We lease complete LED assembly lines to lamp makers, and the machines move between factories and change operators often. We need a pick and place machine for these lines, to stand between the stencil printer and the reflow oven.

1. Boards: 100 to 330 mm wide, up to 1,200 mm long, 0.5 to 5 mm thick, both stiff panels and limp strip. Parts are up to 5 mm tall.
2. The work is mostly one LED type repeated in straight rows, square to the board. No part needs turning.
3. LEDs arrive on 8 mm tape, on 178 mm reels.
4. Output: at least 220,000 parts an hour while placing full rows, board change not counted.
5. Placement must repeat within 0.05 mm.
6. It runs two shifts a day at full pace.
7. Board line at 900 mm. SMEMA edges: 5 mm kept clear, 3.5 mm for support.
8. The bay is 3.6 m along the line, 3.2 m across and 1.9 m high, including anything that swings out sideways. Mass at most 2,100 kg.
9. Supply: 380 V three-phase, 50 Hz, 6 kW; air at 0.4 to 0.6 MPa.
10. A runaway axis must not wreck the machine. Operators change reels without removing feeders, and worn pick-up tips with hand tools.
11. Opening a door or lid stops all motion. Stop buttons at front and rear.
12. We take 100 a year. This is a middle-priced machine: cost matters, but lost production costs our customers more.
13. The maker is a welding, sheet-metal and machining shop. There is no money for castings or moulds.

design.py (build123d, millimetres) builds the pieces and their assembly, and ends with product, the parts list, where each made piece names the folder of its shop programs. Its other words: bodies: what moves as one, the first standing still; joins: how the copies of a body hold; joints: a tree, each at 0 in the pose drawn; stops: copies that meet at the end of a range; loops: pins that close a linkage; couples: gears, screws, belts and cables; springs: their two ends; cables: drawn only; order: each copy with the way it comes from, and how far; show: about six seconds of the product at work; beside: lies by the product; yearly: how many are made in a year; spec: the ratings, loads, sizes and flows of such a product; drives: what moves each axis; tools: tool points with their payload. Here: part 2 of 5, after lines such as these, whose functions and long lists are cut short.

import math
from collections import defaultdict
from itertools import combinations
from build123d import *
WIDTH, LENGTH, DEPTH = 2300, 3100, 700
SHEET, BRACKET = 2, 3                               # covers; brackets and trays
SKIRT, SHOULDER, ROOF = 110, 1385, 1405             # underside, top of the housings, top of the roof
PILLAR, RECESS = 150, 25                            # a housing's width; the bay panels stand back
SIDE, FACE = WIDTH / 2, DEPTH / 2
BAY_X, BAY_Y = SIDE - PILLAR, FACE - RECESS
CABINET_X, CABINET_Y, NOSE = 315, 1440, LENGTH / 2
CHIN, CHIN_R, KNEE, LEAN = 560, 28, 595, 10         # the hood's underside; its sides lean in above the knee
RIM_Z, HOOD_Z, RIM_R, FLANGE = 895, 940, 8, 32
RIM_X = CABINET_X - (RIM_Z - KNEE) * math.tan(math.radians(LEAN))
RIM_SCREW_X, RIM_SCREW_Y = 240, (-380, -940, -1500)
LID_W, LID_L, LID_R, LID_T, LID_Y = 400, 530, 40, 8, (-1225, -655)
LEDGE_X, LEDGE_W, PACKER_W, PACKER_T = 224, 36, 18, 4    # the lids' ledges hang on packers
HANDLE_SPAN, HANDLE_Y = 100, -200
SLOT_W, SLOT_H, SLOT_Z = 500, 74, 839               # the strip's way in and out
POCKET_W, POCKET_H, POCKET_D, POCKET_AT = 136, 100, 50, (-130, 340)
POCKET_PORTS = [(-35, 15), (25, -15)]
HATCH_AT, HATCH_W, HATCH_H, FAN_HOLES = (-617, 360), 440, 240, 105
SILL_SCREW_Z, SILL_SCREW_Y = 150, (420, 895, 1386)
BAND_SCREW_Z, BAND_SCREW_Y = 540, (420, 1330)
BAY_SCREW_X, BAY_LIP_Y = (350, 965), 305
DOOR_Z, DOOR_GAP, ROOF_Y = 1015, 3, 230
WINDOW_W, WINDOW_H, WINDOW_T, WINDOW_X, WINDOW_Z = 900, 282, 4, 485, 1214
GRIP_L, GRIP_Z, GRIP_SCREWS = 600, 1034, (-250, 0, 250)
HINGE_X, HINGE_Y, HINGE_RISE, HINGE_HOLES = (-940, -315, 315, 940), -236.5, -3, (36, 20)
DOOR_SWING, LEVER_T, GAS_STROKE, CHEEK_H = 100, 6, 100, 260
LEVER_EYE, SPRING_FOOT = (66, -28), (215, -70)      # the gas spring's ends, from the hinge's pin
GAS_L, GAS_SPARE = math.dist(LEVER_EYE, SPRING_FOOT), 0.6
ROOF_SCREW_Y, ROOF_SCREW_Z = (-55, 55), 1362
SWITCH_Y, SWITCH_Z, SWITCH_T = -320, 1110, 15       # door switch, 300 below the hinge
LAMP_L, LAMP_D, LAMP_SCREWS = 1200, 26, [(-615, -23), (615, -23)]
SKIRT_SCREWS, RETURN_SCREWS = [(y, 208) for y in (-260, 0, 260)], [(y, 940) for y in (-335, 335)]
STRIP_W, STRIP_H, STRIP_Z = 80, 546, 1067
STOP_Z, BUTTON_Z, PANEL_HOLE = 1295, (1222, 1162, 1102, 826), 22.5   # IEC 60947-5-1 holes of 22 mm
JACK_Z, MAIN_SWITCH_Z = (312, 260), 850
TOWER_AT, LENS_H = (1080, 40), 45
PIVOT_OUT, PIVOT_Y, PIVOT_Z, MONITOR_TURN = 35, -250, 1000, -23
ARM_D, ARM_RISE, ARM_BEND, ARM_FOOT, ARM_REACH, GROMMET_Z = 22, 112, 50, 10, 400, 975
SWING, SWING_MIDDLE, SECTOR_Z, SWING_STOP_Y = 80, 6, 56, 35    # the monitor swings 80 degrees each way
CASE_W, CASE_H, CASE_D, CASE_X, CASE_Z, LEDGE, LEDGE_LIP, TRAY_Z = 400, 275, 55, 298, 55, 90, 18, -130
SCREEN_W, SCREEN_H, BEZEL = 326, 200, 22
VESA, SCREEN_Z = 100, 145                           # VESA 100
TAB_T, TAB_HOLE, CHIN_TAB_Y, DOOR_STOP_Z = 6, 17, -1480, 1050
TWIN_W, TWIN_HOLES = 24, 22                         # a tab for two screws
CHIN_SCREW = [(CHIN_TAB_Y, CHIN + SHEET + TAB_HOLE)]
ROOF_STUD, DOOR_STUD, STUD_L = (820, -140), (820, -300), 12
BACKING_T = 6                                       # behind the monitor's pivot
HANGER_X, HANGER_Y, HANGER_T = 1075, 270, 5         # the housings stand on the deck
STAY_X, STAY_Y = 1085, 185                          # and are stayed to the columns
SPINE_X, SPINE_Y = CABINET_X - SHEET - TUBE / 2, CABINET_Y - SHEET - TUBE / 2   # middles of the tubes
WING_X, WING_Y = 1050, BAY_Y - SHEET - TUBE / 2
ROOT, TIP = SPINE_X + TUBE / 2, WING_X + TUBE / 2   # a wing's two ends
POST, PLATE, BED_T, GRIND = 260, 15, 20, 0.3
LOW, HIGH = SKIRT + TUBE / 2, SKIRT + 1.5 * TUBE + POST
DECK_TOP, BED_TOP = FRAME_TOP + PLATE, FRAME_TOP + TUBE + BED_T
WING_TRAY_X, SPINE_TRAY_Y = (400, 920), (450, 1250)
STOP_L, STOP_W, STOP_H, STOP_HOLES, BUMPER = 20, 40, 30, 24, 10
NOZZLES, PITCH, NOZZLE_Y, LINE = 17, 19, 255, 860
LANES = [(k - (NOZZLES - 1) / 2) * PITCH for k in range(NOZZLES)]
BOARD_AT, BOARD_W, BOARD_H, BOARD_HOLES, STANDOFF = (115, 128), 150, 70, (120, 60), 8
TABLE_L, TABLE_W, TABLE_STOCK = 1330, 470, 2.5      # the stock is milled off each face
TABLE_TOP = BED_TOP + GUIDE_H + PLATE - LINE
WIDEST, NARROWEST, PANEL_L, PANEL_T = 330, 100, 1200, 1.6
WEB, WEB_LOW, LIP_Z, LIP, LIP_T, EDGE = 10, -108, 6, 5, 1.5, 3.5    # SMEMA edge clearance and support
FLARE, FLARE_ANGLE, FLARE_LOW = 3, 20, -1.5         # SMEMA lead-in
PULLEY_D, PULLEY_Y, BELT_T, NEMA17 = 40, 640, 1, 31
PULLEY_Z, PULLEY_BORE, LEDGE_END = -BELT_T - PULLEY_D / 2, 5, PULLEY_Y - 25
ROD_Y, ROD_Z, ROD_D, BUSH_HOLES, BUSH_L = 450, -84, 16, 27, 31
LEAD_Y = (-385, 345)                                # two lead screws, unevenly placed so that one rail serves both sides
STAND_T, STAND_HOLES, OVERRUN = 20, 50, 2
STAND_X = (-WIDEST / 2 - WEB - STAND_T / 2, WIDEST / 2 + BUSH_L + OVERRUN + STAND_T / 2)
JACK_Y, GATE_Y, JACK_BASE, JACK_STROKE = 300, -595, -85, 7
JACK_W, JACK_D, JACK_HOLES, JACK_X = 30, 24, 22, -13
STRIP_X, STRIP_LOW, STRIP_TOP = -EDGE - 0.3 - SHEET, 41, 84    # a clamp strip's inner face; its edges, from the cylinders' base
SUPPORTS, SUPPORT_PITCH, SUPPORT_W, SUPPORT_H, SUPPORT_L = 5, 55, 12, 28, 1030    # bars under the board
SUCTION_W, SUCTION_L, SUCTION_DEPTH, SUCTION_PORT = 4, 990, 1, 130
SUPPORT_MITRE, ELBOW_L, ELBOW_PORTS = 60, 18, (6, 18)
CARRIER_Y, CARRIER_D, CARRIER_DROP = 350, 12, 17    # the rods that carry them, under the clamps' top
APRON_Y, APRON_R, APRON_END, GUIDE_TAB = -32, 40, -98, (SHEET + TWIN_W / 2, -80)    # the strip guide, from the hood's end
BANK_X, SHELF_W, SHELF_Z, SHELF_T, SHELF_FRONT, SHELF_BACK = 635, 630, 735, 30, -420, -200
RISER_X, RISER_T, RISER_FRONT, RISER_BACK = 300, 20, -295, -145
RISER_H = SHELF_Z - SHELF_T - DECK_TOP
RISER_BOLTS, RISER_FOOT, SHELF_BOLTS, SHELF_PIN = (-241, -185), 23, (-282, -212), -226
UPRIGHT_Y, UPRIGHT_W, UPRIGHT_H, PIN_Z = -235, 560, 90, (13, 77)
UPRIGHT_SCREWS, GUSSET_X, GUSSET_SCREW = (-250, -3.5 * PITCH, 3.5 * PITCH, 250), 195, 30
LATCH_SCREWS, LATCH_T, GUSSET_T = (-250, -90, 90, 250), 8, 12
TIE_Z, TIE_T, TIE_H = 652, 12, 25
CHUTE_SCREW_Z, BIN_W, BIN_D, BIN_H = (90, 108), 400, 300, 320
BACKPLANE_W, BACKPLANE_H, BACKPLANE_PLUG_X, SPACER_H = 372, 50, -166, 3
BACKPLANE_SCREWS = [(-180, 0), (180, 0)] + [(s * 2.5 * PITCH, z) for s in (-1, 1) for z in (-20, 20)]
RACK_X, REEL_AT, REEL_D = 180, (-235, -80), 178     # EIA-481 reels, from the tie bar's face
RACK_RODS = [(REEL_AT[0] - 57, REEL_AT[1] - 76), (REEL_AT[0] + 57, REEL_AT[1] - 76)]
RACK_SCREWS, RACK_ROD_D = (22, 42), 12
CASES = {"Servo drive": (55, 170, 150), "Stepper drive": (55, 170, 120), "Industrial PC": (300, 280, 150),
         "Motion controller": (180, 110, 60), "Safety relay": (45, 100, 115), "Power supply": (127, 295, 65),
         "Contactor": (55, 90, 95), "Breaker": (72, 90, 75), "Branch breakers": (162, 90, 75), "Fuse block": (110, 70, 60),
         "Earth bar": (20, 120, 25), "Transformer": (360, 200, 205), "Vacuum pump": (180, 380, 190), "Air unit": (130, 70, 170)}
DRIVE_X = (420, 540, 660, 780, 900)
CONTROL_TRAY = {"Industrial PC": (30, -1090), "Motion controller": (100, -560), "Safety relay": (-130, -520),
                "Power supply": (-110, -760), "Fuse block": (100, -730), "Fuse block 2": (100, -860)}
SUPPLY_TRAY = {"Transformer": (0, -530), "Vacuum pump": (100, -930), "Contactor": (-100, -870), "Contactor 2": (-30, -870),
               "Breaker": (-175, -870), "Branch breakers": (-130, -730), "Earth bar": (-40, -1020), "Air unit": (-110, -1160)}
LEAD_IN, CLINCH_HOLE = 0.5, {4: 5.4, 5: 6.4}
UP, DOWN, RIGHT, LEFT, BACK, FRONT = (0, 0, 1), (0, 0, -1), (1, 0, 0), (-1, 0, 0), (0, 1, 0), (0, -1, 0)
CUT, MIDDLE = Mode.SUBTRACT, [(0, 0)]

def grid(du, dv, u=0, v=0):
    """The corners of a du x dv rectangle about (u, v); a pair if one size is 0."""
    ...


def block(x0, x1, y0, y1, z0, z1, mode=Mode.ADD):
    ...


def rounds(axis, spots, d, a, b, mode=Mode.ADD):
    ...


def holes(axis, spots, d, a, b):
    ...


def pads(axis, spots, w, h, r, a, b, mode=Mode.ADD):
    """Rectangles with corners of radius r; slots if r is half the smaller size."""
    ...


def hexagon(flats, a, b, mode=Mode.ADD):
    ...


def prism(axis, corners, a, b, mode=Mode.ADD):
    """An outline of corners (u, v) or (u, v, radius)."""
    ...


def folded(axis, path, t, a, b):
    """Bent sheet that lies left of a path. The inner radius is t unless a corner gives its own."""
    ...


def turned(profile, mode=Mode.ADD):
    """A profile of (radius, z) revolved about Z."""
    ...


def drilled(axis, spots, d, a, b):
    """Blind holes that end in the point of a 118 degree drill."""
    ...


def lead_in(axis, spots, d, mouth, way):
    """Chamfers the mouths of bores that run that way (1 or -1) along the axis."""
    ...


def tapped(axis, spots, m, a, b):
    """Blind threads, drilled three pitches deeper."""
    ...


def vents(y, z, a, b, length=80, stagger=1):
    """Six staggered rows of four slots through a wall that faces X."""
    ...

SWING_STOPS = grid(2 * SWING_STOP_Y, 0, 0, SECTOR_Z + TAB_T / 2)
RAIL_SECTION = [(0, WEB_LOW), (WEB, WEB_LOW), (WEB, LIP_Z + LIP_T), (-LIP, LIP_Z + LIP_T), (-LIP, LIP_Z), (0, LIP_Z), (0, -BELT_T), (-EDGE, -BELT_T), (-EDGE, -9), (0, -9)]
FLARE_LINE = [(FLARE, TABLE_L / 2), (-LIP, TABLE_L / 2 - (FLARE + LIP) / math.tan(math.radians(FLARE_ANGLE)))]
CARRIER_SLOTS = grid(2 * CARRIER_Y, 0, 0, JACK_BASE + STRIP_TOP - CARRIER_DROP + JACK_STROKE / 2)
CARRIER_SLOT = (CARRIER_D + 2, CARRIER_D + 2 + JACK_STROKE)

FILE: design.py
def make_conveyor_rail():
    """An extrusion with a ledge under the belt and a lip over the board; its inner face is x = 0.

    Its top lies 1.5 over the board, so an idle nozzle beside a narrow board stays within its give.
    """
    motors = [(PULLEY_Y, PULLEY_Z)] + [(-y, ROD_Z) for y in LEAD_Y]
    motor_screws = [p for y, z in motors for p in grid(NEMA17, NEMA17, y, z)]
    with BuildPart() as part:
        prism("Y", RAIL_SECTION, -TABLE_L / 2, TABLE_L / 2)
        for s in (-1, 1):
            block(-EDGE, 0, s * LEDGE_END, s * TABLE_L, -10, 0, CUT)    # room for the pulleys
            prism("Z", [(x, s * y) for x, y in (*FLARE_LINE, (-LIP, TABLE_L / 2))], FLARE_LOW, LIP_Z + LIP_T, CUT)
            holes("X", [(s * ROD_Y, ROD_Z)], 28, 0, WEB)
            lead_in("X", [(s * ROD_Y, ROD_Z)], 28, 0, 1)
            holes("X", grid(BUSH_HOLES, BUSH_HOLES, s * ROD_Y, ROD_Z), 4, 0, WEB)
        holes("X", motors, 22, 0, WEB)    # NEMA 17
        holes("X", motor_screws, 3.4, 0, WEB)
        holes("X", motor_screws, 6.5, 0, 3.2)
        holes("X", [(-PULLEY_Y, PULLEY_Z)], 5, 0, WEB)
        holes("X", [(y, ROD_Z) for y in LEAD_Y], 10.5, 0, WEB)
        holes("X", [p for y in LEAD_Y for p in grid(16, 0, y, ROD_Z)], 3, 0, WEB)
        holes("X", [p for y in (-JACK_Y, JACK_Y, GATE_Y) for p in grid(JACK_HOLES, 0, y, JACK_BASE + 20)], 3, 0, WEB)
        pads("X", CARRIER_SLOTS, *CARRIER_SLOT, CARRIER_SLOT[0] / 2, -EDGE, WEB, CUT)
    return part.part


def make_rod_stand():
    with BuildPart() as part:
        pads("Z", MIDDLE, STAND_T, STAND_HOLES + 14, 0, TABLE_TOP - ROD_Z, 20)
        holes("X", MIDDLE, ROD_D, -STAND_T, STAND_T)
        for s in (-1, 1):
            lead_in("X", MIDDLE, ROD_D, s * STAND_T / 2, -s)
        holes("X", grid(BUSH_HOLES, BUSH_HOLES), 4.5, -STAND_T, STAND_T)
        holes("Z", grid(0, STAND_HOLES), 6.6, TABLE_TOP - ROD_Z, 20)
        holes("Z", MIDDLE, 5, 0, 20)
    return part.part


def make_width_rod():
    with BuildPart() as part:
        rounds("X", MIDDLE, ROD_D - 0.02, STAND_X[0] - STAND_T / 2, STAND_X[1] + STAND_T / 2)
        chamfer(part.edges().filter_by(GeomType.CIRCLE), 1)
    return part.part


def make_ball_bushing():
    with BuildPart() as part:
        pads("X", MIDDLE, 37, 37, 4, -6, 0)
        rounds("X", MIDDLE, 27.96, 0, BUSH_L)
        holes("X", MIDDLE, ROD_D + 0.04, -6, BUSH_L)
        holes("X", grid(BUSH_HOLES, BUSH_HOLES), 4.5, -6, 0)
    return part.part


def ring(outer, bore, height):
    with BuildPart() as part:
        rounds("Z", MIDDLE, outer, 0, height)
        holes("Z", MIDDLE, bore, 0, height)
    return part.part


def make_stop_collar():
    return ring(28, ROD_D - 0.02, 10)


def make_screw_bush():
    return ring(ROD_D + 0.04, 8.06, 16)


def make_idler_spacer():
    return ring(8, 5.2, 2)


def make_bearing_inner():
    return ring(8.5, 5, 5)


def make_bearing_outer():
    return ring(16, 8.6, 5)


def make_stepper():
    """NEMA 17: its face lies on z = 0, and the shaft points up."""
    with BuildPart() as part:
        pads("Z", MIDDLE, 42, 42, 0, -40, 0)
        chamfer(part.edges().filter_by(Axis.Z), 4)
        rounds("Z", MIDDLE, 21.95, 0, 2)
        chamfer(part.edges().sort_by(Axis.Z)[-1], LEAD_IN)
        holes("Z", grid(NEMA17, NEMA17), 3, -6, 0)
        turned([(0, 2), (4.05, 2), (4.05, -8), (11.2, -8), (11.2, -32), (4.05, -32), (4.05, -38), (0, -38)], CUT)
    return part.part


def stepper_rotor(d, length):
    turned([(0, length), (d / 2 - 0.5, length), (d / 2, length - 0.5), (d / 2, 2), (4, 1), (4, -8.05), (11, -8.05), (11, -31.95), (4, -31.95), (4, -37), (0, -37)])


def make_belt_rotor():
    with BuildPart() as part:
        stepper_rotor(4.98, 24)
        block(2, 3, -3, 3, 9, 24, CUT)    # flat for the set screw
    return part.part


def make_width_screw():
    with BuildPart() as part:
        stepper_rotor(8, STAND_X[1] - STAND_X[0] - 2)
    return part.part


def make_width_nut():
    with BuildPart() as part:
        turned([(4.03, -11), (5.1, -11), (5.1, 0), (11, 0), (11, 3.5), (4.03, 3.5)])
        holes("Z", grid(0, 16), 3.4, 0, 3.5)
    return part.part


FLANGE_R = PULLEY_D / 2 + 0.8 * BELT_T    # keeps the belt on, and stays under the board
PULLEY_RIM = [(PULLEY_D / 2, 0.3), (PULLEY_D / 2, EDGE + 0.3), (FLANGE_R, EDGE + 0.3)]
DRIVE_OUTLINE = [(FLANGE_R, 5), (8, 5), (8, 12.5), (7.5, 13)]
IDLER_OUTLINE = [(FLANGE_R, 7), (FLANGE_R - 0.5, 7.5)]
IDLER_BORE = [(8.4, 7.5), (15.985 / 2, 7.1), (15.985 / 2, 2), (6.5, 2), (6.5, 0.3)]    # N7 seat of a 625 bearing


def make_drive_pulley():
    with BuildPart() as part:
        turned([(PULLEY_BORE / 2, 0.3), *PULLEY_RIM, *DRIVE_OUTLINE, (PULLEY_BORE / 2, 13)])
        holes("X", [(0, 9)], 3, 0, 8)
    return part.part


def make_idler_pulley():
    with BuildPart() as part:
        turned(PULLEY_RIM + IDLER_OUTLINE + IDLER_BORE)
    return part.part


def make_edge_belt():
    with BuildPart() as part:
        for d, mode in ((PULLEY_D + 2 * BELT_T, Mode.ADD), (PULLEY_D, CUT)):
            pads("X", MIDDLE, 2 * PULLEY_Y + d, d, d / 2, -EDGE, -0.5, mode)
    return part.part


def make_lift_cylinder():
    with BuildPart() as part:
        block(-JACK_D, 0, -JACK_W / 2, JACK_W / 2, 0, 40)
        holes("Z", [(JACK_X, 0)], 16.1, 8, 14 + JACK_STROKE)
        holes("Z", [(JACK_X, 0)], 8.1, 8, 40)
        holes("X", grid(JACK_HOLES, 0, 0, 20), 3.4, -JACK_D, 0)
    return part.part


def make_lift_piston():
    with BuildPart() as part:
        rounds("Z", [(JACK_X, 0)], 16, 8, 14)
        rounds("Z", [(JACK_X, 0)], 8, 14, STRIP_LOW)
        block(-19, STRIP_X, -12, 12, STRIP_LOW, 55)
        holes("X", grid(14, 0, 0, 48), 3.4, -19, STRIP_X)
    return part.part


def clamp_strip():
    pads("X", [(0, (STRIP_LOW + STRIP_TOP) / 2)], 1140, STRIP_TOP - STRIP_LOW, 3, STRIP_X, STRIP_X + SHEET)
    holes("X", grid(14, 0, -JACK_Y, 48) + grid(14, 0, JACK_Y, 48), 3, STRIP_X, 0)


def make_fixed_clamp_strip():
    with BuildPart() as part:
        clamp_strip()
        holes("X", grid(2 * CARRIER_Y, 0, 0, STRIP_TOP - CARRIER_DROP), 6.4, STRIP_X, 0)
    return part.part


def make_sliding_clamp_strip():
    """The carrier rods lie in its notches."""
    with BuildPart() as part:
        clamp_strip()
        pads("X", grid(2 * CARRIER_Y, 0, 0, STRIP_TOP), CARRIER_D + 0.3, 2 * CARRIER_DROP + CARRIER_D, 2, STRIP_X, 0, CUT)
    return part.part


def make_stop_finger():
    face = -PANEL_L / 2 - GATE_Y
    with BuildPart() as part:
        prism("X", [(-15, STRIP_LOW), (12, STRIP_LOW), (12, 60), (face, 66, 3), (face, STRIP_TOP), (-15, STRIP_TOP)], STRIP_X, STRIP_X + SHEET)
        holes("X", grid(14, 0, 0, 48), 3, STRIP_X, 0)
    return part.part


def make_carrier_rod():
    with BuildPart() as part:
        rounds("X", MIDDLE, CARRIER_D - 0.03, 0, WIDEST)
        chamfer(part.edges().filter_by(GeomType.CIRCLE), LEAD_IN)
        holes("X", MIDDLE, 6, 0, 14)
    return part.part


def make_support_bar():
    """Backs the board under the nozzles, and draws flexible strip flat; it rises with the clamps."""
    bores = grid(2 * CARRIER_Y, 0, 0, -CARRIER_DROP)
    toe = SUPPORT_L / 2 + SUPPORT_H * math.tan(math.radians(SUPPORT_MITRE))
    with BuildPart() as part:
        prism("X", [(-toe, -SUPPORT_H), (toe, -SUPPORT_H), (SUPPORT_L / 2, 0), (-SUPPORT_L / 2, 0)], -SUPPORT_W / 2, SUPPORT_W / 2)    # ramps lift a sagging board
        pads("Z", MIDDLE, SUCTION_W, SUCTION_L + SUCTION_W, SUCTION_W / 2, -SUCTION_DEPTH, 0, CUT)
        holes("Z", [(0, SUCTION_PORT)], 4.2, -SUPPORT_H, 0)
        holes("Z", [(0, SUCTION_PORT)], 5, -SUPPORT_H, 8 - SUPPORT_H)
        holes("X", bores, CARRIER_D, -SUPPORT_W, SUPPORT_W)
        holes("Z", grid(0, 2 * CARRIER_Y), 5, -SUPPORT_H, -CARRIER_DROP)
    return part.part


def make_spring_plunger():
    with BuildPart() as part:
        turned([(0, -12), (1, -12), (1.5, -11), (2.5, -11), (2.5, 0), (0, 0)])
        hexagon(2.5, -2.5, 0, CUT)
    return part.part


def make_twin_elbow():
    """Its two ports look toward +y."""
    with BuildPart() as part:
        turned([(0, -5), (2.5, -5), (2.5, 0), (5.5, 0), (5.5, 24), (0, 24)])
        hexagon(8, 24, 28)
        rounds("Y", [(0, z) for z in ELBOW_PORTS], 10, 0, ELBOW_L)
        holes("Y", [(0, z) for z in ELBOW_PORTS], 4, 0, ELBOW_L)
        holes("Z", MIDDLE, 2.6, -5, 22)
    return part.part


def make_board_sensor():
    with BuildPart() as part:
        pads("Z", MIDDLE, 12, 42, 2, 0, 4)
        pads("Z", MIDDLE, 12, 20, 2, 4, 34)
        holes("Z", grid(0, 32), 4.5, 0, 4)
    return part.part


def make_table_valves():
    with BuildPart() as part:
        pads("Z", MIDDLE, 36, 80, 2, 0, 4)
        block(-18, 18, -28, 28, 4, 20)
        pads("Z", [(0, y) for y in (-21, -7, 7, 21)], 36, 12, 0, 20, 48)
        holes("Z", grid(0, 70), 4.5, 0, 4)
    return part.part


def make_guide_arm():
    """Reaches in through the hood's slot, and down to a tab behind it."""
    low, back, knee = GUIDE_TAB[1] - TWIN_HOLES, SHEET + TWIN_W, SHEET + 2
    with BuildPart() as part:
        prism("X", [(back, low, 3), (back, 0, 10), (APRON_END, 0, 35), (APRON_END, -42, 4), (knee, -42, 4), (knee, low, 3)], 0, BRACKET)
        holes("X", grid(0, TWIN_HOLES, *GUIDE_TAB), 5.5, 0, BRACKET)
        pads("X", [(APRON_Y + 5, -21), (APRON_Y + 32, -21)], 7, 20, 3.5, 0, BRACKET, CUT)
    return part.part


def make_strip_guide():
    with BuildPart() as part:
        folded("X", [(APRON_Y, -0.5), (APRON_END + 14, -0.5, APRON_R), (APRON_END + 1, -40)], SHEET, -TABLE_W / 2, TABLE_W / 2)
    return part.part


def make_led_panel():
    with BuildPart() as part:
        pads("Z", MIDDLE, WIDEST - 0.6, PANEL_L - 0.6, 0, -PANEL_T, 0)
    return part.part


# ================================================================ feeder banks
def make_riser():
    with BuildPart() as part:
        block(-RISER_T / 2, RISER_T / 2, RISER_FRONT, RISER_BACK, 0, RISER_H)
        holes("Z", [(0, y) for y in RISER_BOLTS], 9, 0, RISER_H)
        holes("Z", [(0, y) for y in RISER_BOLTS], 14, RISER_FOOT, RISER_H)
        tapped("Z", [(0, y) for y in SHELF_BOLTS], 8, RISER_H, RISER_H - 18)
        drilled("Z", [(0, SHELF_PIN)], 5.8, RISER_H, RISER_H - 15)
        holes("Z", [(0, SHELF_PIN)], 6, RISER_H, RISER_H - 13)
        tapped("Y", [(0, TIE_Z - DECK_TOP)], 8, RISER_FRONT, RISER_FRONT + 18)
        tapped("Y", [(0, z) for z in CHUTE_SCREW_Z], 5, RISER_BACK, RISER_BACK - 11)
    return part.part


def make_tie_bar():
    with BuildPart() as part:
        block(-RISER_X - RISER_T / 2, RISER_X + RISER_T / 2, 0, TIE_T, -TIE_H / 2, TIE_H / 2)
        holes("Y", grid(2 * RISER_X, 0), 9, 0, TIE_T)
        holes("Y", [(x + dx, 0) for x in (-RACK_X - BRACKET, RACK_X) for dx in RACK_SCREWS], 6, 0, TIE_T)
    return part.part


def make_feeder_shelf():
    bolts = [p for y in SHELF_BOLTS for p in grid(2 * RISER_X, 0, 0, y)]
    with BuildPart() as part:
        block(-SHELF_W / 2, SHELF_W / 2, SHELF_FRONT, SHELF_BACK, -SHELF_T, 0)
        pads("Y", [(x, 0) for x in LANES], 8, 6, 0, SHELF_FRONT, SHELF_BACK, CUT)    # a groove for each feeder
        holes("Z", bolts, 9, -SHELF_T, 0)
        holes("Z", bolts, 15, -10, 0)
        holes("Z", grid(2 * RISER_X, 0, 0, SHELF_PIN), 6, -SHELF_T, 0)
        holes("Z", [(x, UPRIGHT_Y + PLATE / 2) for x in UPRIGHT_SCREWS] + grid(2 * GUSSET_X, 0, 0, UPRIGHT_Y - GUSSET_SCREW), 6.6, -SHELF_T, 0)
        tapped("Y", [(x, -SHELF_T / 2 - 2) for x in LATCH_SCREWS], 5, SHELF_FRONT, SHELF_FRONT + 14)
    return part.part


def make_latch_bar():
    with BuildPart() as part:
        block(-SHELF_W / 2, SHELF_W / 2, -LATCH_T, 0, -26, 14)
        holes("Y", [(x, 0) for x in LATCH_SCREWS], 5.5, -LATCH_T, 0)
    return part.part


def make_feeder_upright():
    with BuildPart() as part:
        block(-UPRIGHT_W / 2, UPRIGHT_W / 2, 0, PLATE, 0, UPRIGHT_H)
        holes("Y", [(x, z) for x in LANES for z in PIN_Z], 8, 0, PLATE)    # the feeders' locating pins
        lead_in("Y", [(x, z) for x in LANES for z in PIN_Z], 8, 0, 1)
        pads("Y", [(x, UPRIGHT_H / 2) for x in LANES], 14, 36, 4, 0, PLATE, CUT)    # their plugs
        holes("Y", [(x, UPRIGHT_H / 2 + z) for x, z in BACKPLANE_SCREWS], 3, 0, PLATE)
        holes("Y", grid(2 * GUSSET_X, 0, 0, 2 * GUSSET_SCREW - 10), 6.6, 0, PLATE)
        tapped("Z", [(x, PLATE / 2) for x in UPRIGHT_SCREWS], 6, 0, 12)
    return part.part


def make_gusset():
    with BuildPart() as part:
        prism("X", [(0, 0), (0, 80), (-15, 80), (-80, 12), (-80, 0)], -GUSSET_T / 2, GUSSET_T / 2)
        tapped("Z", [(0, -GUSSET_SCREW)], 6, 0, 12)
        tapped("Y", [(0, 2 * GUSSET_SCREW - 10)], 6, 0, -12)
    return part.part


def make_backplane():
    with BuildPart() as part:
        pads("Z", MIDDLE, BACKPLANE_W, BACKPLANE_H, 0, 0, 1.6)
        holes("Z", BACKPLANE_SCREWS, 3.2, 0, 1.6)
    return part.part


def make_feeder_socket():
    """D-sub 9 (IEC 60807-3)."""
    with BuildPart() as part:
        pads("Z", MIDDLE, 12.5, 31, 1, 0, 6)
        pads("Z", MIDDLE, 8, 16.4, 2.5, 6, 12)
        chamfer(part.edges().group_by(Axis.Z)[-1], LEAD_IN)
    return part.part


def make_waste_bin():
    with BuildPart() as part:
        pads("Z", MIDDLE, BIN_W - 20, BIN_D - 20, 15, 0, BIN_H)
        pads("Z", MIDDLE, BIN_W, BIN_D, 25, BIN_H - 6, BIN_H)
        pads("Z", MIDDLE, BIN_W - 26, BIN_D - 26, 12, 3, BIN_H, CUT)
        pads("X", [(0, BIN_H - 45)], 110, 30, 15, -BIN_W, BIN_W, CUT)    # hand holes
    return part.part


def make_tape_chute():
    """Turns the emptied tapes down, and lets them slide out under the tie bar to a bin on the floor."""
    edge, top, shoulder = RISER_X + RISER_T / 2, LINE + 10 - DECK_TOP, CHUTE_SCREW_Z[1] + 10
    half = edge - RISER_T - 2
    with BuildPart() as part:
        folded("X", [(-50, top), (0, top - 50), (0, 70), (-40, 30), (-BAY_Y - SHEET - RISER_BACK, 6)], SHEET, -half, half)
        block(-edge, edge, 0, SHEET, CHUTE_SCREW_Z[0] - 10, shoulder)
        for s in (-1, 1):
            block(s * (LANES[-1] + 20), s * edge, -60, 10, shoulder, top + 10, CUT)
        holes("Y", [p for z in CHUTE_SCREW_Z for p in grid(2 * RISER_X, 0, 0, z)], 5.5, 0, SHEET)
    return part.part


SPROCKET_X, SPROCKET_AT = 3.5, (-24, 102)


def make_feeder():
    """Its nose lies against the upright at y = 0, its sole on the shelf at z = 0."""
    top = LINE - SHELF_Z
    with BuildPart() as part:
        prism("X", [(0, 0), (0, 92), (10, 92), (10, top, 20), (-200, top), (-235, 170, 12), (-330, 170, 12), (-360, 110), (-360, 60), (-220, 0), (-212, -25), (-196, -25), (-196, 0)], -8.5, 8.5)
        pads("X", [(-282, 147)], 70, 22, 8, -9, 9, CUT)    # grip
        block(-3.9, 3.9, -180, -10, -2.5, 0)
        rounds("Y", [(0, z) for z in PIN_Z], 7.95, 0, 12)
        pads("Y", [(0, UPRIGHT_H / 2)], 10, 18.4, 3.5, 0, 11.5)    # D-sub 9 plug, 5.5 over its socket
        pads("Y", [(0, UPRIGHT_H / 2)], 8.4, 16.8, 2.7, 5.5, 11.5, CUT)
        pads("Z", [(0, -NOZZLE_Y - UPRIGHT_Y)], 4.6, 8, 1, top - 1.5, top, CUT)    # pick window, down to the pocket's floor
        holes("X", [SPROCKET_AT], 47, SPROCKET_X - 0.8, SPROCKET_X + 0.8)
        holes("X", [SPROCKET_AT], 6.06, -9, 9)
    return part.part


def make_feeder_sprocket():
    with BuildPart() as part:
        rounds("X", MIDDLE, 45, SPROCKET_X - 0.7, SPROCKET_X + 0.7)
        rounds("X", MIDDLE, 6, -8, 8)
    return part.part


def make_rack_side():
    with BuildPart() as part:
        folded("Z", [(55, 0), (0, 0), (0, -30)], BRACKET, -20, 20)
        prism("X", [(-30, 20), (-350, -60, 10), (-350, -95, 10), (-310, -173, 15), (-160, -173, 15), (-30, -20)], 0, BRACKET)
        holes("X", RACK_RODS, 6.6, 0, BRACKET)
        holes("Y", [(x, 0) for x in RACK_SCREWS], 6.6, -BRACKET, 0)
    return part.part


def make_rack_rod():
    with BuildPart() as part:
        rounds("X", MIDDLE, RACK_ROD_D, -RACK_X, RACK_X)
        for s in (-1, 1):
            tapped("X", MIDDLE, 6, s * RACK_X, s * (RACK_X - 12))
    return part.part


def make_reel_comb():
    """Keeps the reels upright."""
    with BuildPart() as part:
        pads("Z", MIDDLE, 2 * RACK_X, REEL_D + 30, 0, 0, BRACKET)
        pads("Z", [(x, 0) for x in LANES], 13, REEL_D + 4, 2, 0, BRACKET, CUT)
    return part.part


def make_reel():
    with BuildPart() as part:
        turned([(6.5, -6), (REEL_D / 2, -6), (REEL_D / 2, -4.4), (75, -4.4), (75, 4.4), (REEL_D / 2, 4.4), (REEL_D / 2, 6), (6.5, 6)])
    return part.part


# ================================================================ covers
def housing_shell():
    """An end housing about the middle of its pillars; the outer wall faces +x."""
    edge = PILLAR / 2
    folded("Z", [(-edge, -BAY_Y), (-edge, -FACE), (edge, -FACE), (edge, FACE), (-edge, FACE), (-edge, BAY_Y)], SHEET, SKIRT, SHOULDER - SHEET)
    vents(0, 330, 0, edge, 70)
    holes("X", SKIRT_SCREWS, 6.6, 0, edge)
    holes("X", RETURN_SCREWS, CLINCH_HOLE[4], -edge, 0)
    holes("Y", [(0, STOP_Z)], PANEL_HOLE, -FACE, FACE)


def make_right_housing():
    with BuildPart() as part:
        housing_shell()
        holes("Y", [(0, z) for z in BUTTON_Z + JACK_Z], PANEL_HOLE, -FACE, 0)
        holes("X", grid(28, 30, PIVOT_Y, PIVOT_Z + 27), 6.6, 0, PILLAR)
        holes("X", [(PIVOT_Y, GROMMET_Z)], PANEL_HOLE, 0, PILLAR)
        holes("X", [(PIVOT_Y + y, PIVOT_Z + z) for y, z in SWING_STOPS], 5.5, 0, PILLAR)
    return part.part


def make_left_housing():
    with BuildPart() as part:
        housing_shell()
        holes("Y", [(0, z) for z in BUTTON_Z], PANEL_HOLE, 0, FACE)
        holes("Y", [(0, MAIN_SWITCH_Z)], PANEL_HOLE, -FACE, 0)
    return part.part


def housing_cap():
    edge = PILLAR / 2
    pads("Z", [(SHEET, 0)], PILLAR - 2 * SHEET, DEPTH, 4, -SHEET, 0)
    folded("Y", [(0, 0), (-edge, 0), (-edge, -45)], SHEET, 5 - BAY_Y, BAY_Y - 5)
    holes("X", [(y, ROOF_SCREW_Z - SHOULDER) for y in ROOF_SCREW_Y], CLINCH_HOLE[4], -edge, 0)


def make_left_cap():
    with BuildPart() as part:
        housing_cap()
    return part.part


def make_right_cap():
    with BuildPart() as part:
        housing_cap()
        holes("Z", [(TOWER_AT[0] - SIDE + PILLAR / 2, TOWER_AT[1])], PANEL_HOLE, -SHEET, 0)
    return part.part


def make_housing_hanger():
    reach = SIDE - SHEET - HANGER_X
    with BuildPart() as part:
        folded("Y", [(-25, 0), (reach, 0), (reach, 80)], HANGER_T, -50, 50)
        holes("Z", MIDDLE, 10, 0, HANGER_T)
    return part.part


def make_housing_stay():
    """Welded into the corner between wall and pillar, and bolted to the column's cap."""
    wall, pillar = SIDE - SHEET - STAY_X, FACE - SHEET - STAY_Y
    with BuildPart() as part:
        prism("Z", [(-17, -20, 5), (wall, -20), (wall, pillar, 4), (20, pillar), (20, 45, 20), (-17, 20, 5)], -HANGER_T / 2, HANGER_T / 2)
        holes("Z", MIDDLE, 10, -HANGER_T, HANGER_T)
    return part.part


def make_skirt_angle():
    """Welded to the wing's end; the housing's lower edge is screwed to it."""
    (end, z), wall = SKIRT_SCREWS[-1], SIDE - SHEET - TIP
    with BuildPart() as part:
        folded("Y", [(0, LOW + 15), (wall, LOW + 15), (wall, z + 15)], HANGER_T, -end - 20, end + 20)
        holes("X", SKIRT_SCREWS, 5, 0, wall)
    return part.part


def make_twin_tab():
    with BuildPart() as part:
        pads("X", MIDDLE, TWIN_W, 2 * TWIN_HOLES, 2, -TAB_T / 2, TAB_T / 2)
        holes("X", grid(0, TWIN_HOLES), 5, -TAB_T, TAB_T)
    return part.part


def make_screw_tab():
    """Welded on by its long edge."""
    with BuildPart() as part:
        prism("Y", [(-30, 0), (30, 0), (30, 30, 5), (-30, 30, 5)], 0, TAB_T)
        holes("Y", [(0, TAB_HOLE)], 5, 0, TAB_T)
    return part.part


def make_pivot_backing():
    """Spreads the monitor's moment over the housing's wall."""
    with BuildPart() as part:
        pads("X", [(0, 70)], 170, 310, 10, -BACKING_T, 0)
        holes("X", SWING_STOPS, 5, -BACKING_T, 0)
        holes("X", grid(28, 30, 0, 27), 6.6, -BACKING_T, 0)
        holes("X", [(0, GROMMET_Z - PIVOT_Z)], PANEL_HOLE, -BACKING_T, 0)
    return part.part


def make_tie_rail():
    """The cables in a housing are tied to it."""
    with BuildPart() as part:
        prism("Z", [(0, -155), (0, 155), (-16, 155, 4), (-16, -155, 4)], 0, SHEET)
        pads("Z", [(-8, 24 * k) for k in range(-6, 7)], 4, 14, 2, 0, SHEET, CUT)
    return part.part


def make_button_strip():
    with BuildPart() as part:
        pads("Y", MIDDLE, STRIP_W, STRIP_H, 10, -SHEET, 0)
        holes("Y", [(0, z - STRIP_Z) for z in (STOP_Z, *BUTTON_Z)], PANEL_HOLE, -SHEET, 0)
    return part.part


HINGE_SCREWS = [p for x in HINGE_X for p in grid(HINGE_HOLES[0], 0, x, HINGE_RISE - HINGE_HOLES[1])]


def make_roof():
    with BuildPart() as part:
        folded("X", [(ROOF_Y, -40), (ROOF_Y, 0), (-ROOF_Y, 0), (-ROOF_Y, -40)], SHEET, -BAY_X, BAY_X)
        for s in (-1, 1):
            holes("Y", HINGE_SCREWS, 4.5, 0, s * ROOF_Y)
            holes("Y", LAMP_SCREWS, CLINCH_HOLE[4], 0, s * ROOF_Y)
    return part.part


def make_roof_end():
    edge = ROOF_Y - SHEET
    with BuildPart() as part:
        prism("X", [(-edge, -45, 5), (-60, -90, 20), (60, -90, 20), (edge, -45, 5), (edge, -SHEET, 3), (-edge, -SHEET, 3)], -LEVER_T, 0)
        holes("X", grid(2 * (HINGE_Y + SPRING_FOOT[0]), 0, 0, HINGE_RISE + SPRING_FOOT[1]), 6, -LEVER_T, 0)
        holes("X", [(y, ROOF_SCREW_Z - ROOF) for y in ROOF_SCREW_Y], 4.5, -LEVER_T, 0)
    return part.part


def make_door():
    with BuildPart() as part:
        folded("X", [(HINGE_Y + 2, 0), (-FACE, 0), (-FACE, DOOR_Z - ROOF), (-BAY_Y, DOOR_Z - ROOF)], SHEET, DOOR_GAP - BAY_X, BAY_X - DOOR_GAP)
        pads("Y", grid(2 * WINDOW_X, 0, 0, WINDOW_Z - ROOF), WINDOW_W, WINDOW_H, 15, -FACE, -BAY_Y, CUT)
        holes("Y", [(x, GRIP_Z - ROOF) for x in GRIP_SCREWS], 5.5, -FACE, -BAY_Y)
        pads("Y", grid(2 * BAY_X, 0, 0, DOOR_Z - ROOF), 66, 10, 0, -FACE, -BAY_Y, CUT)    # the lip passes the bumpers
        pads("Z", [(x, HINGE_Y) for x in HINGE_X], 58, 13, 0, -SHEET, 0, CUT)    # room for the knuckles
    return part.part


def make_window():
    with BuildPart() as part:
        pads("Y", MIDDLE, WINDOW_W + 36, WINDOW_H + 36, 15, 0, WINDOW_T)
    return part.part


GRIP_SECTION = [(0, -7), (-16, -7), (-16, 4), (-28, 4), (-28, -17), (-32, -17), (-32, 9), (0, 9)]


def make_door_grip():
    with BuildPart() as part:
        prism("X", GRIP_SECTION, -GRIP_L / 2, GRIP_L / 2)
        tapped("Y", [(x, 0) for x in GRIP_SCREWS], 5, 0, -10)
    return part.part

def make_door_arm():
    """About the hinge's pin: a cheek welded along the door's top and front, with a hook under the roof's flange to the gas spring."""
    r, top, front = math.hypot(*LEVER_EYE), -SHEET - HINGE_RISE, SHEET - FACE - HINGE_Y
    with BuildPart() as part:
        rounds("X", MIDDLE, 2 * r + 24, 0, LEVER_T)
        holes("X", MIDDLE, 2 * r - 24, 0, LEVER_T)
        block(0, LEVER_T, -2 * r, 2 * r, top, 2 * r, CUT)
        prism("X", [(0, 0), (2 * LEVER_EYE[0], 2 * LEVER_EYE[1]), (2 * r, r)], 0, LEVER_T, CUT)
        prism("X", [(-10, top), (front, top, 4), (front, -CHEEK_H), (front + 16, -CHEEK_H, 5), (-10, -r)], 0, LEVER_T)
        rounds("X", [LEVER_EYE], 26, 0, LEVER_T)
        holes("X", [LEVER_EYE], 6, 0, LEVER_T)
    return part.part


def make_gas_tube():
    with BuildPart() as part:
        rounds("X", MIDDLE, 16, -5, 11)
        turned([(0, 5), (4, 5), (4, 10), (9, 14), (9, 135), (0, 135)])
        holes("X", MIDDLE, 8.1, -5, 11)
        holes("Z", MIDDLE, 14.1, 18, 24 + GAS_STROKE)
        holes("Z", MIDDLE, 8.1, 18, 135)
    return part.part


def make_gas_rod():
    with BuildPart() as part:
        turned([(0, 18 + GAS_SPARE), (7, 18 + GAS_SPARE), (7, 24 + GAS_SPARE), (4, 24 + GAS_SPARE), (4, GAS_L - 15), (3, GAS_L - 14), (3, GAS_L), (0, GAS_L)])
        rounds("X", [(0, GAS_L)], 16, -12, 4)
        holes("X", [(0, GAS_L)], 8.1, -12, 4)
    return part.part


def make_pivot_screw():
    with BuildPart() as part:
        turned([(0, -LEVER_T), (3, -LEVER_T), (3, 0), (4, 0), (4, 16.2), (6.5, 16.2), (6.5, 21.5), (0, 21.5)])
        hexagon(4, 18, 22, CUT)
    return part.part


def make_hinge_base():
    """About the pin; the leaf lies on the roof's flange."""
    flange = -ROOF_Y - HINGE_Y
    with BuildPart() as part:
        block(-28, 28, flange - 4, flange, -28, -6.5)
        for s in (-1, 1):
            rounds("X", MIDDLE, 11.6, s * 14, s * 28)
            block(s * 14, s * 28, flange - 4, flange, -8, -1)
        rounds("X", MIDDLE, 7, -14, 14)
        holes("Y", grid(HINGE_HOLES[0], 0, 0, -HINGE_HOLES[1]), 4, 0, flange)
    return part.part


def make_hinge_leaf():
    top = -SHEET - HINGE_RISE
    with BuildPart() as part:
        block(-28, 28, -28, -6.5, top - 4, top)
        block(-13.95, 13.95, -8, -2.5, top - 4, top)
        rounds("X", MIDDLE, 11.6, -13.95, 13.95)
        holes("X", MIDDLE, 7.1, -14, 14)
    return part.part


def make_door_switch():
    """Its end at -y senses the magnet."""
    with BuildPart() as part:
        pads("X", MIDDLE, 36, 26, 3, -SWITCH_T, 0)
        holes("X", grid(TWIN_HOLES, 0), 5.5, -SWITCH_T, 0)
    return part.part


def make_work_lamp():
    """Its feet lie on y = 0."""
    with BuildPart() as part:
        rounds("X", [(LAMP_D, 0)], LAMP_D, -LAMP_L / 2, LAMP_L / 2)
        for s, (x, _) in zip((-1, 1), LAMP_SCREWS):
            block(s * (LAMP_L / 2 - 10), s * LAMP_L / 2, 0, LAMP_D, -8, 8)
            block(s * LAMP_L / 2, x + 8 * s, 0, 3, -8, 8)
            holes("Y", [(x, 0)], 4.5, 0, 3)
    return part.part


def make_lid_switch():
    with BuildPart() as part:
        pads("Z", MIDDLE, 16, 36, 2, -10, 0)
    return part.part


def make_door_magnet():
    with BuildPart() as part:
        pads("Z", MIDDLE, 36, 16, 2, -6, 0)
    return part.part


def make_bay_panel():
    """Its screws lie alike from both ends, so one piece serves all four bays."""
    half, screws = (BAY_X - CABINET_X) / 2 - 1, BAY_SCREW_X[1] - BAY_SCREW_X[0]
    with BuildPart() as part:
        folded("X", [(29, DECK_TOP + SHEET), (0, DECK_TOP + SHEET), (0, SKIRT)], SHEET, -half, half)
        holes("Y", grid(screws, 0, 0, SILL_SCREW_Z), 5.5, 0, SHEET)
        holes("Z", grid(screws, 0, 0, BAY_Y - BAY_LIP_Y), 5.5, DECK_TOP, DECK_TOP + SHEET)
    return part.part


def side_panel():
    """The right side of the front table cabinet, with the hood's overhang."""
    folded("Y", [(CABINET_X, SKIRT), (CABINET_X, KNEE), (RIM_X, RIM_Z), (RIM_X - FLANGE, RIM_Z)], SHEET, -NOSE, -BAY_Y)
    chin = [(-NOSE, KNEE - 2), (-NOSE, CHIN, CHIN_R + SHEET), (-CABINET_Y, CHIN, SHEET), (-CABINET_Y, 0), (-NOSE - 9, 0), (-NOSE - 9, KNEE - 2)]
    prism("X", chin, 0, SIDE, CUT)
    holes("X", [(-y, SILL_SCREW_Z) for y in SILL_SCREW_Y] + [(-y, BAND_SCREW_Z) for y in BAND_SCREW_Y], 5.5, 0, SIDE)
    holes("Z", [(RIM_SCREW_X, y) for y in RIM_SCREW_Y], 4.5, RIM_Z - SHEET, RIM_Z)


def make_vent_side():
    with BuildPart() as part:
        side_panel()
        vents(-1130, 335, 0, SIDE, stagger=-1)
        vents(-600, 335, 0, SIDE)
        holes("X", CHIN_SCREW, 5.5, 0, SIDE)
    return part.part


def make_fan_side():
    with BuildPart() as part:
        side_panel()
        vents(-1130, 377, 0, SIDE)
        pads("X", [HATCH_AT], HATCH_W - 70, HATCH_H - 60, 10, 0, SIDE, CUT)
        holes("X", grid(HATCH_W - 40, HATCH_H - 40, *HATCH_AT), CLINCH_HOLE[4], 0, SIDE)
        mirror(part.part, Plane.YZ, mode=Mode.REPLACE)
    return part.part


def make_end_cover():
    inner, top = CABINET_X - SHEET, RIM_X - SHEET + 0.7
    with BuildPart() as part:
        folded("X", [(-NOSE, RIM_Z), (-NOSE, CHIN, CHIN_R), (-CABINET_Y, CHIN), (-CABINET_Y, SKIRT)], SHEET, -inner, inner)
        for s in (-1, 1):
            slope = [(inner, KNEE - 1), (top, RIM_Z - 5), (RIM_X - 5, RIM_Z - 2.2), (RIM_X - FLANGE - 0.5, RIM_Z - 2.2), (RIM_X - FLANGE - 0.5, RIM_Z), (inner, RIM_Z)]
            prism("Y", [(s * x, z) for x, z in slope], -NOSE, -CABINET_Y, CUT)
        pads("Y", [(0, SLOT_Z)], SLOT_W, SLOT_H, 28, -NOSE, -CABINET_Y, CUT)
        pads("Y", [POCKET_AT], POCKET_W, POCKET_H, 3, -CABINET_Y, 0, CUT)
    return part.part


def make_socket_pocket():
    w, h = POCKET_W / 2 + SHEET, POCKET_H / 2 + SHEET
    with BuildPart() as part:
        folded("Z", [(w, -POCKET_D), (w, SHEET), (-w, SHEET), (-w, -POCKET_D)], SHEET, 5 - h, h - 5)
        folded("X", [(-POCKET_D, -h), (SHEET, -h), (SHEET, h), (-POCKET_D, h)], SHEET, 5 - w, w - 5)
        holes("Y", POCKET_PORTS, PANEL_HOLE, 0, SHEET)
    return part.part


def make_hood_rim():
    high = HOOD_Z - RIM_Z
    with BuildPart() as part:
        folded("Y", [(RIM_X - FLANGE, 0), (RIM_X, 0), (RIM_X, high, RIM_R), (-RIM_X, high, RIM_R), (-RIM_X, 0), (FLANGE - RIM_X, 0)], SHEET, SHEET - NOSE, -BAY_Y)
        pads("Z", [(0, y) for y in LID_Y], LID_W, LID_L, LID_R, high - SHEET, high, CUT)
        holes("Z", [p for y in RIM_SCREW_Y for p in grid(2 * RIM_SCREW_X, 0, 0, y)], CLINCH_HOLE[4], 0, SHEET)
    return part.part


def make_rim_end():
    high = HOOD_Z - RIM_Z
    with BuildPart() as part:
        prism("Y", [(RIM_X, 0), (RIM_X, high, RIM_R + SHEET), (-RIM_X, high, RIM_R + SHEET), (-RIM_X, 0)], 0, SHEET)
    return part.part


def make_lid_ledge():
    with BuildPart() as part:
        pads("Z", MIDDLE, LEDGE_W, LID_Y[1] - LID_Y[0] + LID_L, 3, -SHEET, 0)
    return part.part


def make_ledge_packer():
    with BuildPart() as part:
        pads("Z", MIDDLE, PACKER_W, LID_Y[1] - LID_Y[0] + LID_L, 3, 0, PACKER_T)
    return part.part


def make_lid():
    with BuildPart() as part:
        pads("Z", MIDDLE, LID_W - 1, LID_L - 1, LID_R - 0.5, 0, LID_T)
        holes("Z", grid(HANDLE_SPAN, 0, 0, HANDLE_Y), 5.5, 0, LID_T)
    return part.part


def make_lid_handle():
    edge = HANDLE_SPAN / 2 + 6
    with BuildPart() as part:
        folded("Y", [(edge, 0), (edge, 38, 8), (-edge, 38, 8), (-edge, 0)], 12, -8, 8)
        fillet([e for e in part.edges() if abs(e.center().Y) > 7 and e.center().Z > 1], 3)
        holes("Z", grid(HANDLE_SPAN, 0), 5, 0, 10)
    return part.part


def make_fan_hatch():
    with BuildPart() as part:
        pads("X", MIDDLE, HATCH_W, HATCH_H, 6, -SHEET, 0)
        holes("X", MIDDLE, 116, -SHEET, 0)
        holes("X", grid(HATCH_W - 40, HATCH_H - 40) + grid(FAN_HOLES, FAN_HOLES), 4.5, -SHEET, 0)
    return part.part


def make_fan():
    with BuildPart() as part:
        pads("Z", MIDDLE, 120, 120, 6, 0, 38)
        holes("Z", MIDDLE, 115, 0, 38)
        rounds("Z", MIDDLE, 48, 4, 38)
        block(-59, 59, -3, 3, 35, 38)
        block(-3, 3, -59, 59, 35, 38)
        with Locations((0, 0, 19)), PolarLocations(37, 5):
            Box(34, 32, 1.5, rotation=(40, 0, 0))
        holes("Z", grid(FAN_HOLES, FAN_HOLES), 4, 0, 10)
    return part.part


def make_fan_filter():
    with BuildPart() as part:
        pads("Z", MIDDLE, 158, 158, 8, 0, 8)
        pads("Z", [(k * 11, 0) for k in range(-4, 5)], 6, 136, 0, 0, 8, CUT)
        holes("Z", grid(FAN_HOLES, FAN_HOLES), 4.5, 0, 8)
        holes("Z", grid(FAN_HOLES, FAN_HOLES), 9, 3, 8)
    return part.part


# ================================================================ operator's parts
def panel_part(head, behind, bore=0):
    """A part for a 22 mm panel hole: its head's profile above z = 0, its thread and body below."""
    with BuildPart() as part:
        turned([(bore, -behind), (9, -behind), (9, -14), (11, -14), (11, 0), *head, (bore, head[-1][1])])
    return part.part


def make_stop_button():
    return panel_part([(15, 0), (15, 14), (20, 16), (20, 26), (15, 31)], 45)


def make_stop_ring():
    return ring(60, PANEL_HOLE, 1.5)


def make_push_button():
    return panel_part([(14, 0), (14, 2), (12, 4), (9.5, 4), (9.5, 5)], 40)


def make_panel_socket():
    return panel_part([(13, 0), (13, 3), (10, 3), (10, 6), (7, 6), (7, 1)], 25)


def make_gland():
    return panel_part([(14, 0), (14, 5), (12, 5), (12, 16), (8, 21)], 16, 6.1)


def make_air_inlet():
    return panel_part([(14, 0), (14, 6), (10, 6), (10, 20)], 24, 6.1)


def make_main_switch():
    with BuildPart() as part:
        add(panel_part([(24, 0), (24, 8), (20, 12)], 60))
        pads("Z", MIDDLE, 10, 44, 4, 12, 30)
    return part.part


def make_panel_nut():
    with BuildPart() as part:
        hexagon(27, 0, 5)
        holes("Z", MIDDLE, 22, 0, 5)
    return part.part


def make_tower_stem():
    return panel_part([(25, 0), (25, 6), (12, 40), (9, 42), (9, 90), (21, 96), (21, 138)], 20)


def make_tower_lens():
    with BuildPart() as part:
        turned([(0, 0), (21, 0), (21, LENS_H - 3), (20, LENS_H - 2), (20, LENS_H), (0, LENS_H)])
    return part.part


def make_pivot_block():
    with BuildPart() as part:
        block(-PIVOT_OUT, 22, -22, 22, 0, 54)
        drilled("Z", MIDDLE, ARM_D + 0.25, 54, ARM_FOOT)
        lead_in("Z", MIDDLE, ARM_D + 0.25, 54, -1)
        tapped("X", grid(28, 30, 0, 27), 6, -PIVOT_OUT, 14 - PIVOT_OUT)
        holes("X", [(0, 30)], 5, 0, 22)
    return part.part


def make_monitor_arm():
    with BuildPart() as part:
        with BuildLine(Plane.XZ):
            FilletPolyline((0, ARM_FOOT), (0, ARM_RISE), (ARM_REACH, ARM_RISE), radius=ARM_BEND)
        with BuildSketch(Plane.XY.offset(ARM_FOOT)):
            Circle(ARM_D / 2)
            Circle(ARM_D / 2 - BRACKET, mode=CUT)
        sweep()
    return part.part


def make_stop_sector():
    """At each end of the swing, one of its straight edges lies on a bumper."""
    r = PIVOT_OUT - BUMPER
    root, tip = (Vector(r, -along).rotate(Axis.Z, 180 - SWING) for along in (0, SWING_STOP_Y + 9))
    with BuildPart() as part:
        rounds("Z", MIDDLE, 2 * r - 4, 0, TAB_T)
        prism("Z", [(root.X, root.Y), (root.X, -root.Y), (tip.X, -tip.Y, 3), (tip.X, tip.Y, 3)], 0, TAB_T)
        holes("Z", MIDDLE, ARM_D + 0.2, 0, TAB_T)
    return part.part


def make_tube_plug():
    shank = ARM_D / 2 - BRACKET + 0.25
    with BuildPart() as part:
        turned([(0, -10), (shank - 1, -10), (shank, -9), (shank, 0), (ARM_D / 2, 0), (ARM_D / 2 - 1, 4), (0, 4)])
    return part.part


def make_monitor_front():
    """The screen's frame and the keyboard's lipped ledge; its face is y = 0."""
    with BuildPart() as part:
        folded("X", [(CASE_D, CASE_H), (0, CASE_H), (0, -LEDGE_LIP), (-LEDGE, -LEDGE_LIP), (-LEDGE, 0)], SHEET, -CASE_W / 2, CASE_W / 2)
        pads("Y", [(0, SCREEN_Z)], SCREEN_W, SCREEN_H, 4, 0, SHEET, CUT)
    return part.part


def make_screen_bezel():
    with BuildPart() as part:
        pads("Y", MIDDLE, SCREEN_W + 2 * BEZEL, SCREEN_H + 2 * BEZEL, 6, -SHEET, 0)
        pads("Y", MIDDLE, SCREEN_W, SCREEN_H, 4, -SHEET, 0, CUT)
    return part.part


def make_monitor_back():
    edge = CASE_W / 2
    with BuildPart() as part:
        folded("Z", [(edge, SHEET), (edge, CASE_D), (-edge, CASE_D), (-edge, SHEET)], SHEET, -20, CASE_H - SHEET)
        prism("X", [(SHEET, CASE_H - 5), (5, CASE_H - SHEET), (SHEET, CASE_H - SHEET)], -edge, edge, CUT)    # clears the front's bend
        holes("Y", grid(VESA, VESA, 0, SCREEN_Z), 4.5, 0, CASE_D)
        holes("Y", grid(300, 0, 0, -8), CLINCH_HOLE[4], 0, CASE_D)
    return part.part


def make_mouse_tray():
    with BuildPart() as part:
        folded("X", [(-80, TRAY_Z - SHEET), (CASE_D + SHEET, TRAY_Z - SHEET), (CASE_D + SHEET, 4)], SHEET, -190, 190)
        pads("Y", [((i - 3.5) * 45, -36 - 33 * j) for i in range(8) for j in range(3)], 22, 17, 2, CASE_D, CASE_D + SHEET, CUT)
        holes("Y", grid(300, 0, 0, -8), 4.5, CASE_D, CASE_D + SHEET)
    return part.part


def make_screen():
    with BuildPart() as part:
        pads("Y", MIDDLE, 356, 228, 4, SHEET + 0.5, 25)
        pads("Y", MIDDLE, 220, 160, 10, 25, CASE_D - SHEET)
        holes("Y", grid(VESA, VESA), 4, CASE_D - 12, CASE_D)
    return part.part


def make_keyboard():
    with BuildPart() as part:
        pads("Z", MIDDLE, 290, 80, 4, 0, 5)
        pads("Z", [((i - 7) * 18.5, (j - 1.5) * 18) for i in range(15) for j in range(4)], 15, 15, 0, 5, 7)
    return part.part


def make_mouse():
    with BuildPart() as part:
        pads("Z", MIDDLE, 110, 60, 28, 0, 26)
        fillet(part.edges().group_by(Axis.Z)[-1], 20)
    return part.part


# ================================================================ electrics and air
def piece_at(name):
    """The piece that stands at a named place on a tray."""
    return name.removesuffix(" 2")


def case_holes(name, x=0, y=0):
    return grid(0, CASES[name][1] + 16, x, y)


def case_foot(name):
    w, d, _ = CASES[name]
    pads("Z", MIDDLE, w, d + 32, 3, 0, 4)
    holes("Z", case_holes(name), 5.5, 0, 4)


def cased_unit(name, fins=0):
    """A unit on a foot plate, with its strip of keyed sockets on top."""
    w, d, h = CASES[name]
    with BuildPart() as part:
        case_foot(name)
        pads("Z", MIDDLE, w, d, 3, 4, h - 10)
        pads("Z", MIDDLE, w - 16, d - 16, 2, h - 10, h)
        if fins:
            pads("Y", [(w / 2, 14 + k * (h - 34) / (fins - 1)) for k in range(fins)], 20, 5, 0, -d / 2, d / 2, CUT)
    return part.part


def make_servo_drive():
    return cased_unit("Servo drive", 10)


def make_stepper_drive():
    return cased_unit("Stepper drive", 8)


def make_industrial_pc():
    return cased_unit("Industrial PC", 10)


def make_motion_controller():
    return cased_unit("Motion controller")


def make_safety_relay():
    return cased_unit("Safety relay")


def make_power_supply():
    return cased_unit("Power supply", 4)


def make_contactor():
    return cased_unit("Contactor")


def make_breaker():
    return cased_unit("Breaker")


def make_branch_breakers():
    return cased_unit("Branch breakers")


def make_fuse_block():
    return cased_unit("Fuse block")


EARTH_WAYS = range(-55, 56, 10)


def make_earth_bar():
    w, d, h = CASES["Earth bar"]
    with BuildPart() as part:
        case_foot("Earth bar")
        block(-w / 4, w / 4, -d / 2, d / 2, 4, h - 4)
        rounds("Z", [(0, y) for y in EARTH_WAYS], 7, h - 4, h)
    return part.part


def make_transformer():
    w, d, h = CASES["Transformer"]
    with BuildPart() as part:
        case_foot("Transformer")
        pads("Z", MIDDLE, w - 20, 80, 0, 4, h)
        pads("Z", [(k * w / 3, 0) for k in (-1, 0, 1)], w / 3 - 8, d - 20, 20, 45, h - 45)
    return part.part


def make_vacuum_pump():
    w, d, h = CASES["Vacuum pump"]
    with BuildPart() as part:
        case_foot("Vacuum pump")
        rounds("Z", grid(90, d - 100), 36, 4, 45)    # rubber mounts
        rounds("Y", [(0, 98)], 150, 10 - d / 2, 0)
        pads("Y", [(0, 105)], w, 2 * (h - 105), 25, 0, d / 2 - 10)
        block(-40, 40, -130, -40, 160, h)    # terminal box
    return part.part


def make_air_unit():
    w, d, h = CASES["Air unit"]
    with BuildPart() as part:
        case_foot("Air unit")
        block(-w / 2, w / 2, d / 2 - 10, d / 2 - 6, 4, h)
        pads("Z", MIDDLE, w, d - 12, 6, h - 50, h)
        rounds("Z", grid(64, 0), 42, 35, h - 50)    # filter and regulator bowls
    return part.part


def make_drive_tray():
    with BuildPart() as part:
        middle = sum(WING_TRAY_X) / 2
        pads("Z", MIDDLE, 640, 2 * WING_Y + 30, 8, 0, BRACKET)
        holes("Z", grid(WING_TRAY_X[1] - WING_TRAY_X[0], 2 * WING_Y), 5.5, 0, BRACKET)
        holes("Z", [p for x in DRIVE_X for p in case_holes("Servo drive", x - middle)], CLINCH_HOLE[5], 0, BRACKET)
    return part.part


def spine_tray(units):
    middle = -sum(SPINE_TRAY_Y) / 2
    with BuildPart() as part:
        pads("Z", MIDDLE, 2 * SPINE_X + 30, 900, 8, 0, BRACKET)
        holes("Z", grid(2 * SPINE_X, SPINE_TRAY_Y[1] - SPINE_TRAY_Y[0]), 5.5, 0, BRACKET)
        holes("Z", [p for name, (x, y) in units.items() for p in case_holes(piece_at(name), x, y - middle)], CLINCH_HOLE[5], 0, BRACKET)
    return part.part


def make_control_tray():
    return spine_tray(CONTROL_TRAY)


def make_supply_tray():
    return spine_tray(SUPPLY_TRAY)


# ================================================================ standard parts
def make_cap_screw(m, length):
    head, key = {3: (5.5, 2.5), 4: (7, 3), 5: (8.5, 4), 6: (10, 5), 8: (13, 6), 12: (18, 10)}[m]
    with BuildPart() as part:
        turned([(0, -length), (m / 2, -length), (m / 2, 0), (head / 2, 0), (head / 2, m), (0, m)])
        hexagon(key, 0.45 * m, m, CUT)
    return part.part


def make_button_screw(m, length):
    with BuildPart() as part:
        turned([(0, -length), (m / 2, -length), (m / 2, 0), (0.95 * m, 0), (0.86 * m, 0.22 * m), (0.4 * m, 0.55 * m), (0, 0.55 * m)])
        hexagon({3: 2, 4: 2.5, 5: 3, 6: 4}[m], 0.22 * m, m, CUT)
    return part.part


def make_set_screw(m, length):
    with BuildPart() as part:
        turned([(0, -length), (0.38 * m, -length), (m / 2, 0.12 * m - length), (m / 2, 0), (0, 0)])
        hexagon(m / 2, -m / 2, 0, CUT)
    return part.part


def make_dowel(d, length):
    with BuildPart() as part:
        rounds("Z", MIDDLE, d, 0, length)
        chamfer(part.edges().filter_by(GeomType.CIRCLE), d / 10)
    return part.part


def make_foot_nut():
    with BuildPart() as part:
        hexagon(30, 0, 18)
        holes("Z", MIDDLE, 20, 0, 18)
    return part.part


def make_clinch_nut(m):
    with BuildPart() as part:
        rounds("Z", MIDDLE, {4: 7.9, 5: 8.7}[m], 0, 2)
        rounds("Z", MIDDLE, CLINCH_HOLE[m], -0.9, 0)
        holes("Z", MIDDLE, m, -0.9, 2)
    return part.part


def make_earth_stud():
    with BuildPart() as part:
        turned([(0, 0), (7, 0), (7, 3), (3, 3), (3, STUD_L), (0, STUD_L)])
        hexagon(10, 3, 8)
    return part.part


def make_standoff():
    return ring(4.2, 3, STANDOFF)


def make_board_spacer():
    return ring(6, 3.2, SPACER_H)


# ================================================================ fitting: places, bodies, joins and order
PLACES, BODIES = defaultdict(list), defaultdict(list, frame=[])
ORDER, JOINS, JOINTS, STOPS, COUPLES, DRIVES, SPRINGS, LOOPS, TOOLS, FLOWS, CABLES = ([] for _ in range(11))
FACING = {UP: Rot(0, 0, 0), DOWN: Rot(180, 0, 0), RIGHT: Rot(0, 90, 0), LEFT: Rot(0, -90, 0), FRONT: Rot(90, 0, 0), BACK: Rot(-90, 0, 0)}
HALF_TURN = Rot(0, 0, 180)


def at(x, y, z, way=UP):
    """A place whose own z points that way."""
    return Pos(x, y, z) * FACING[way]
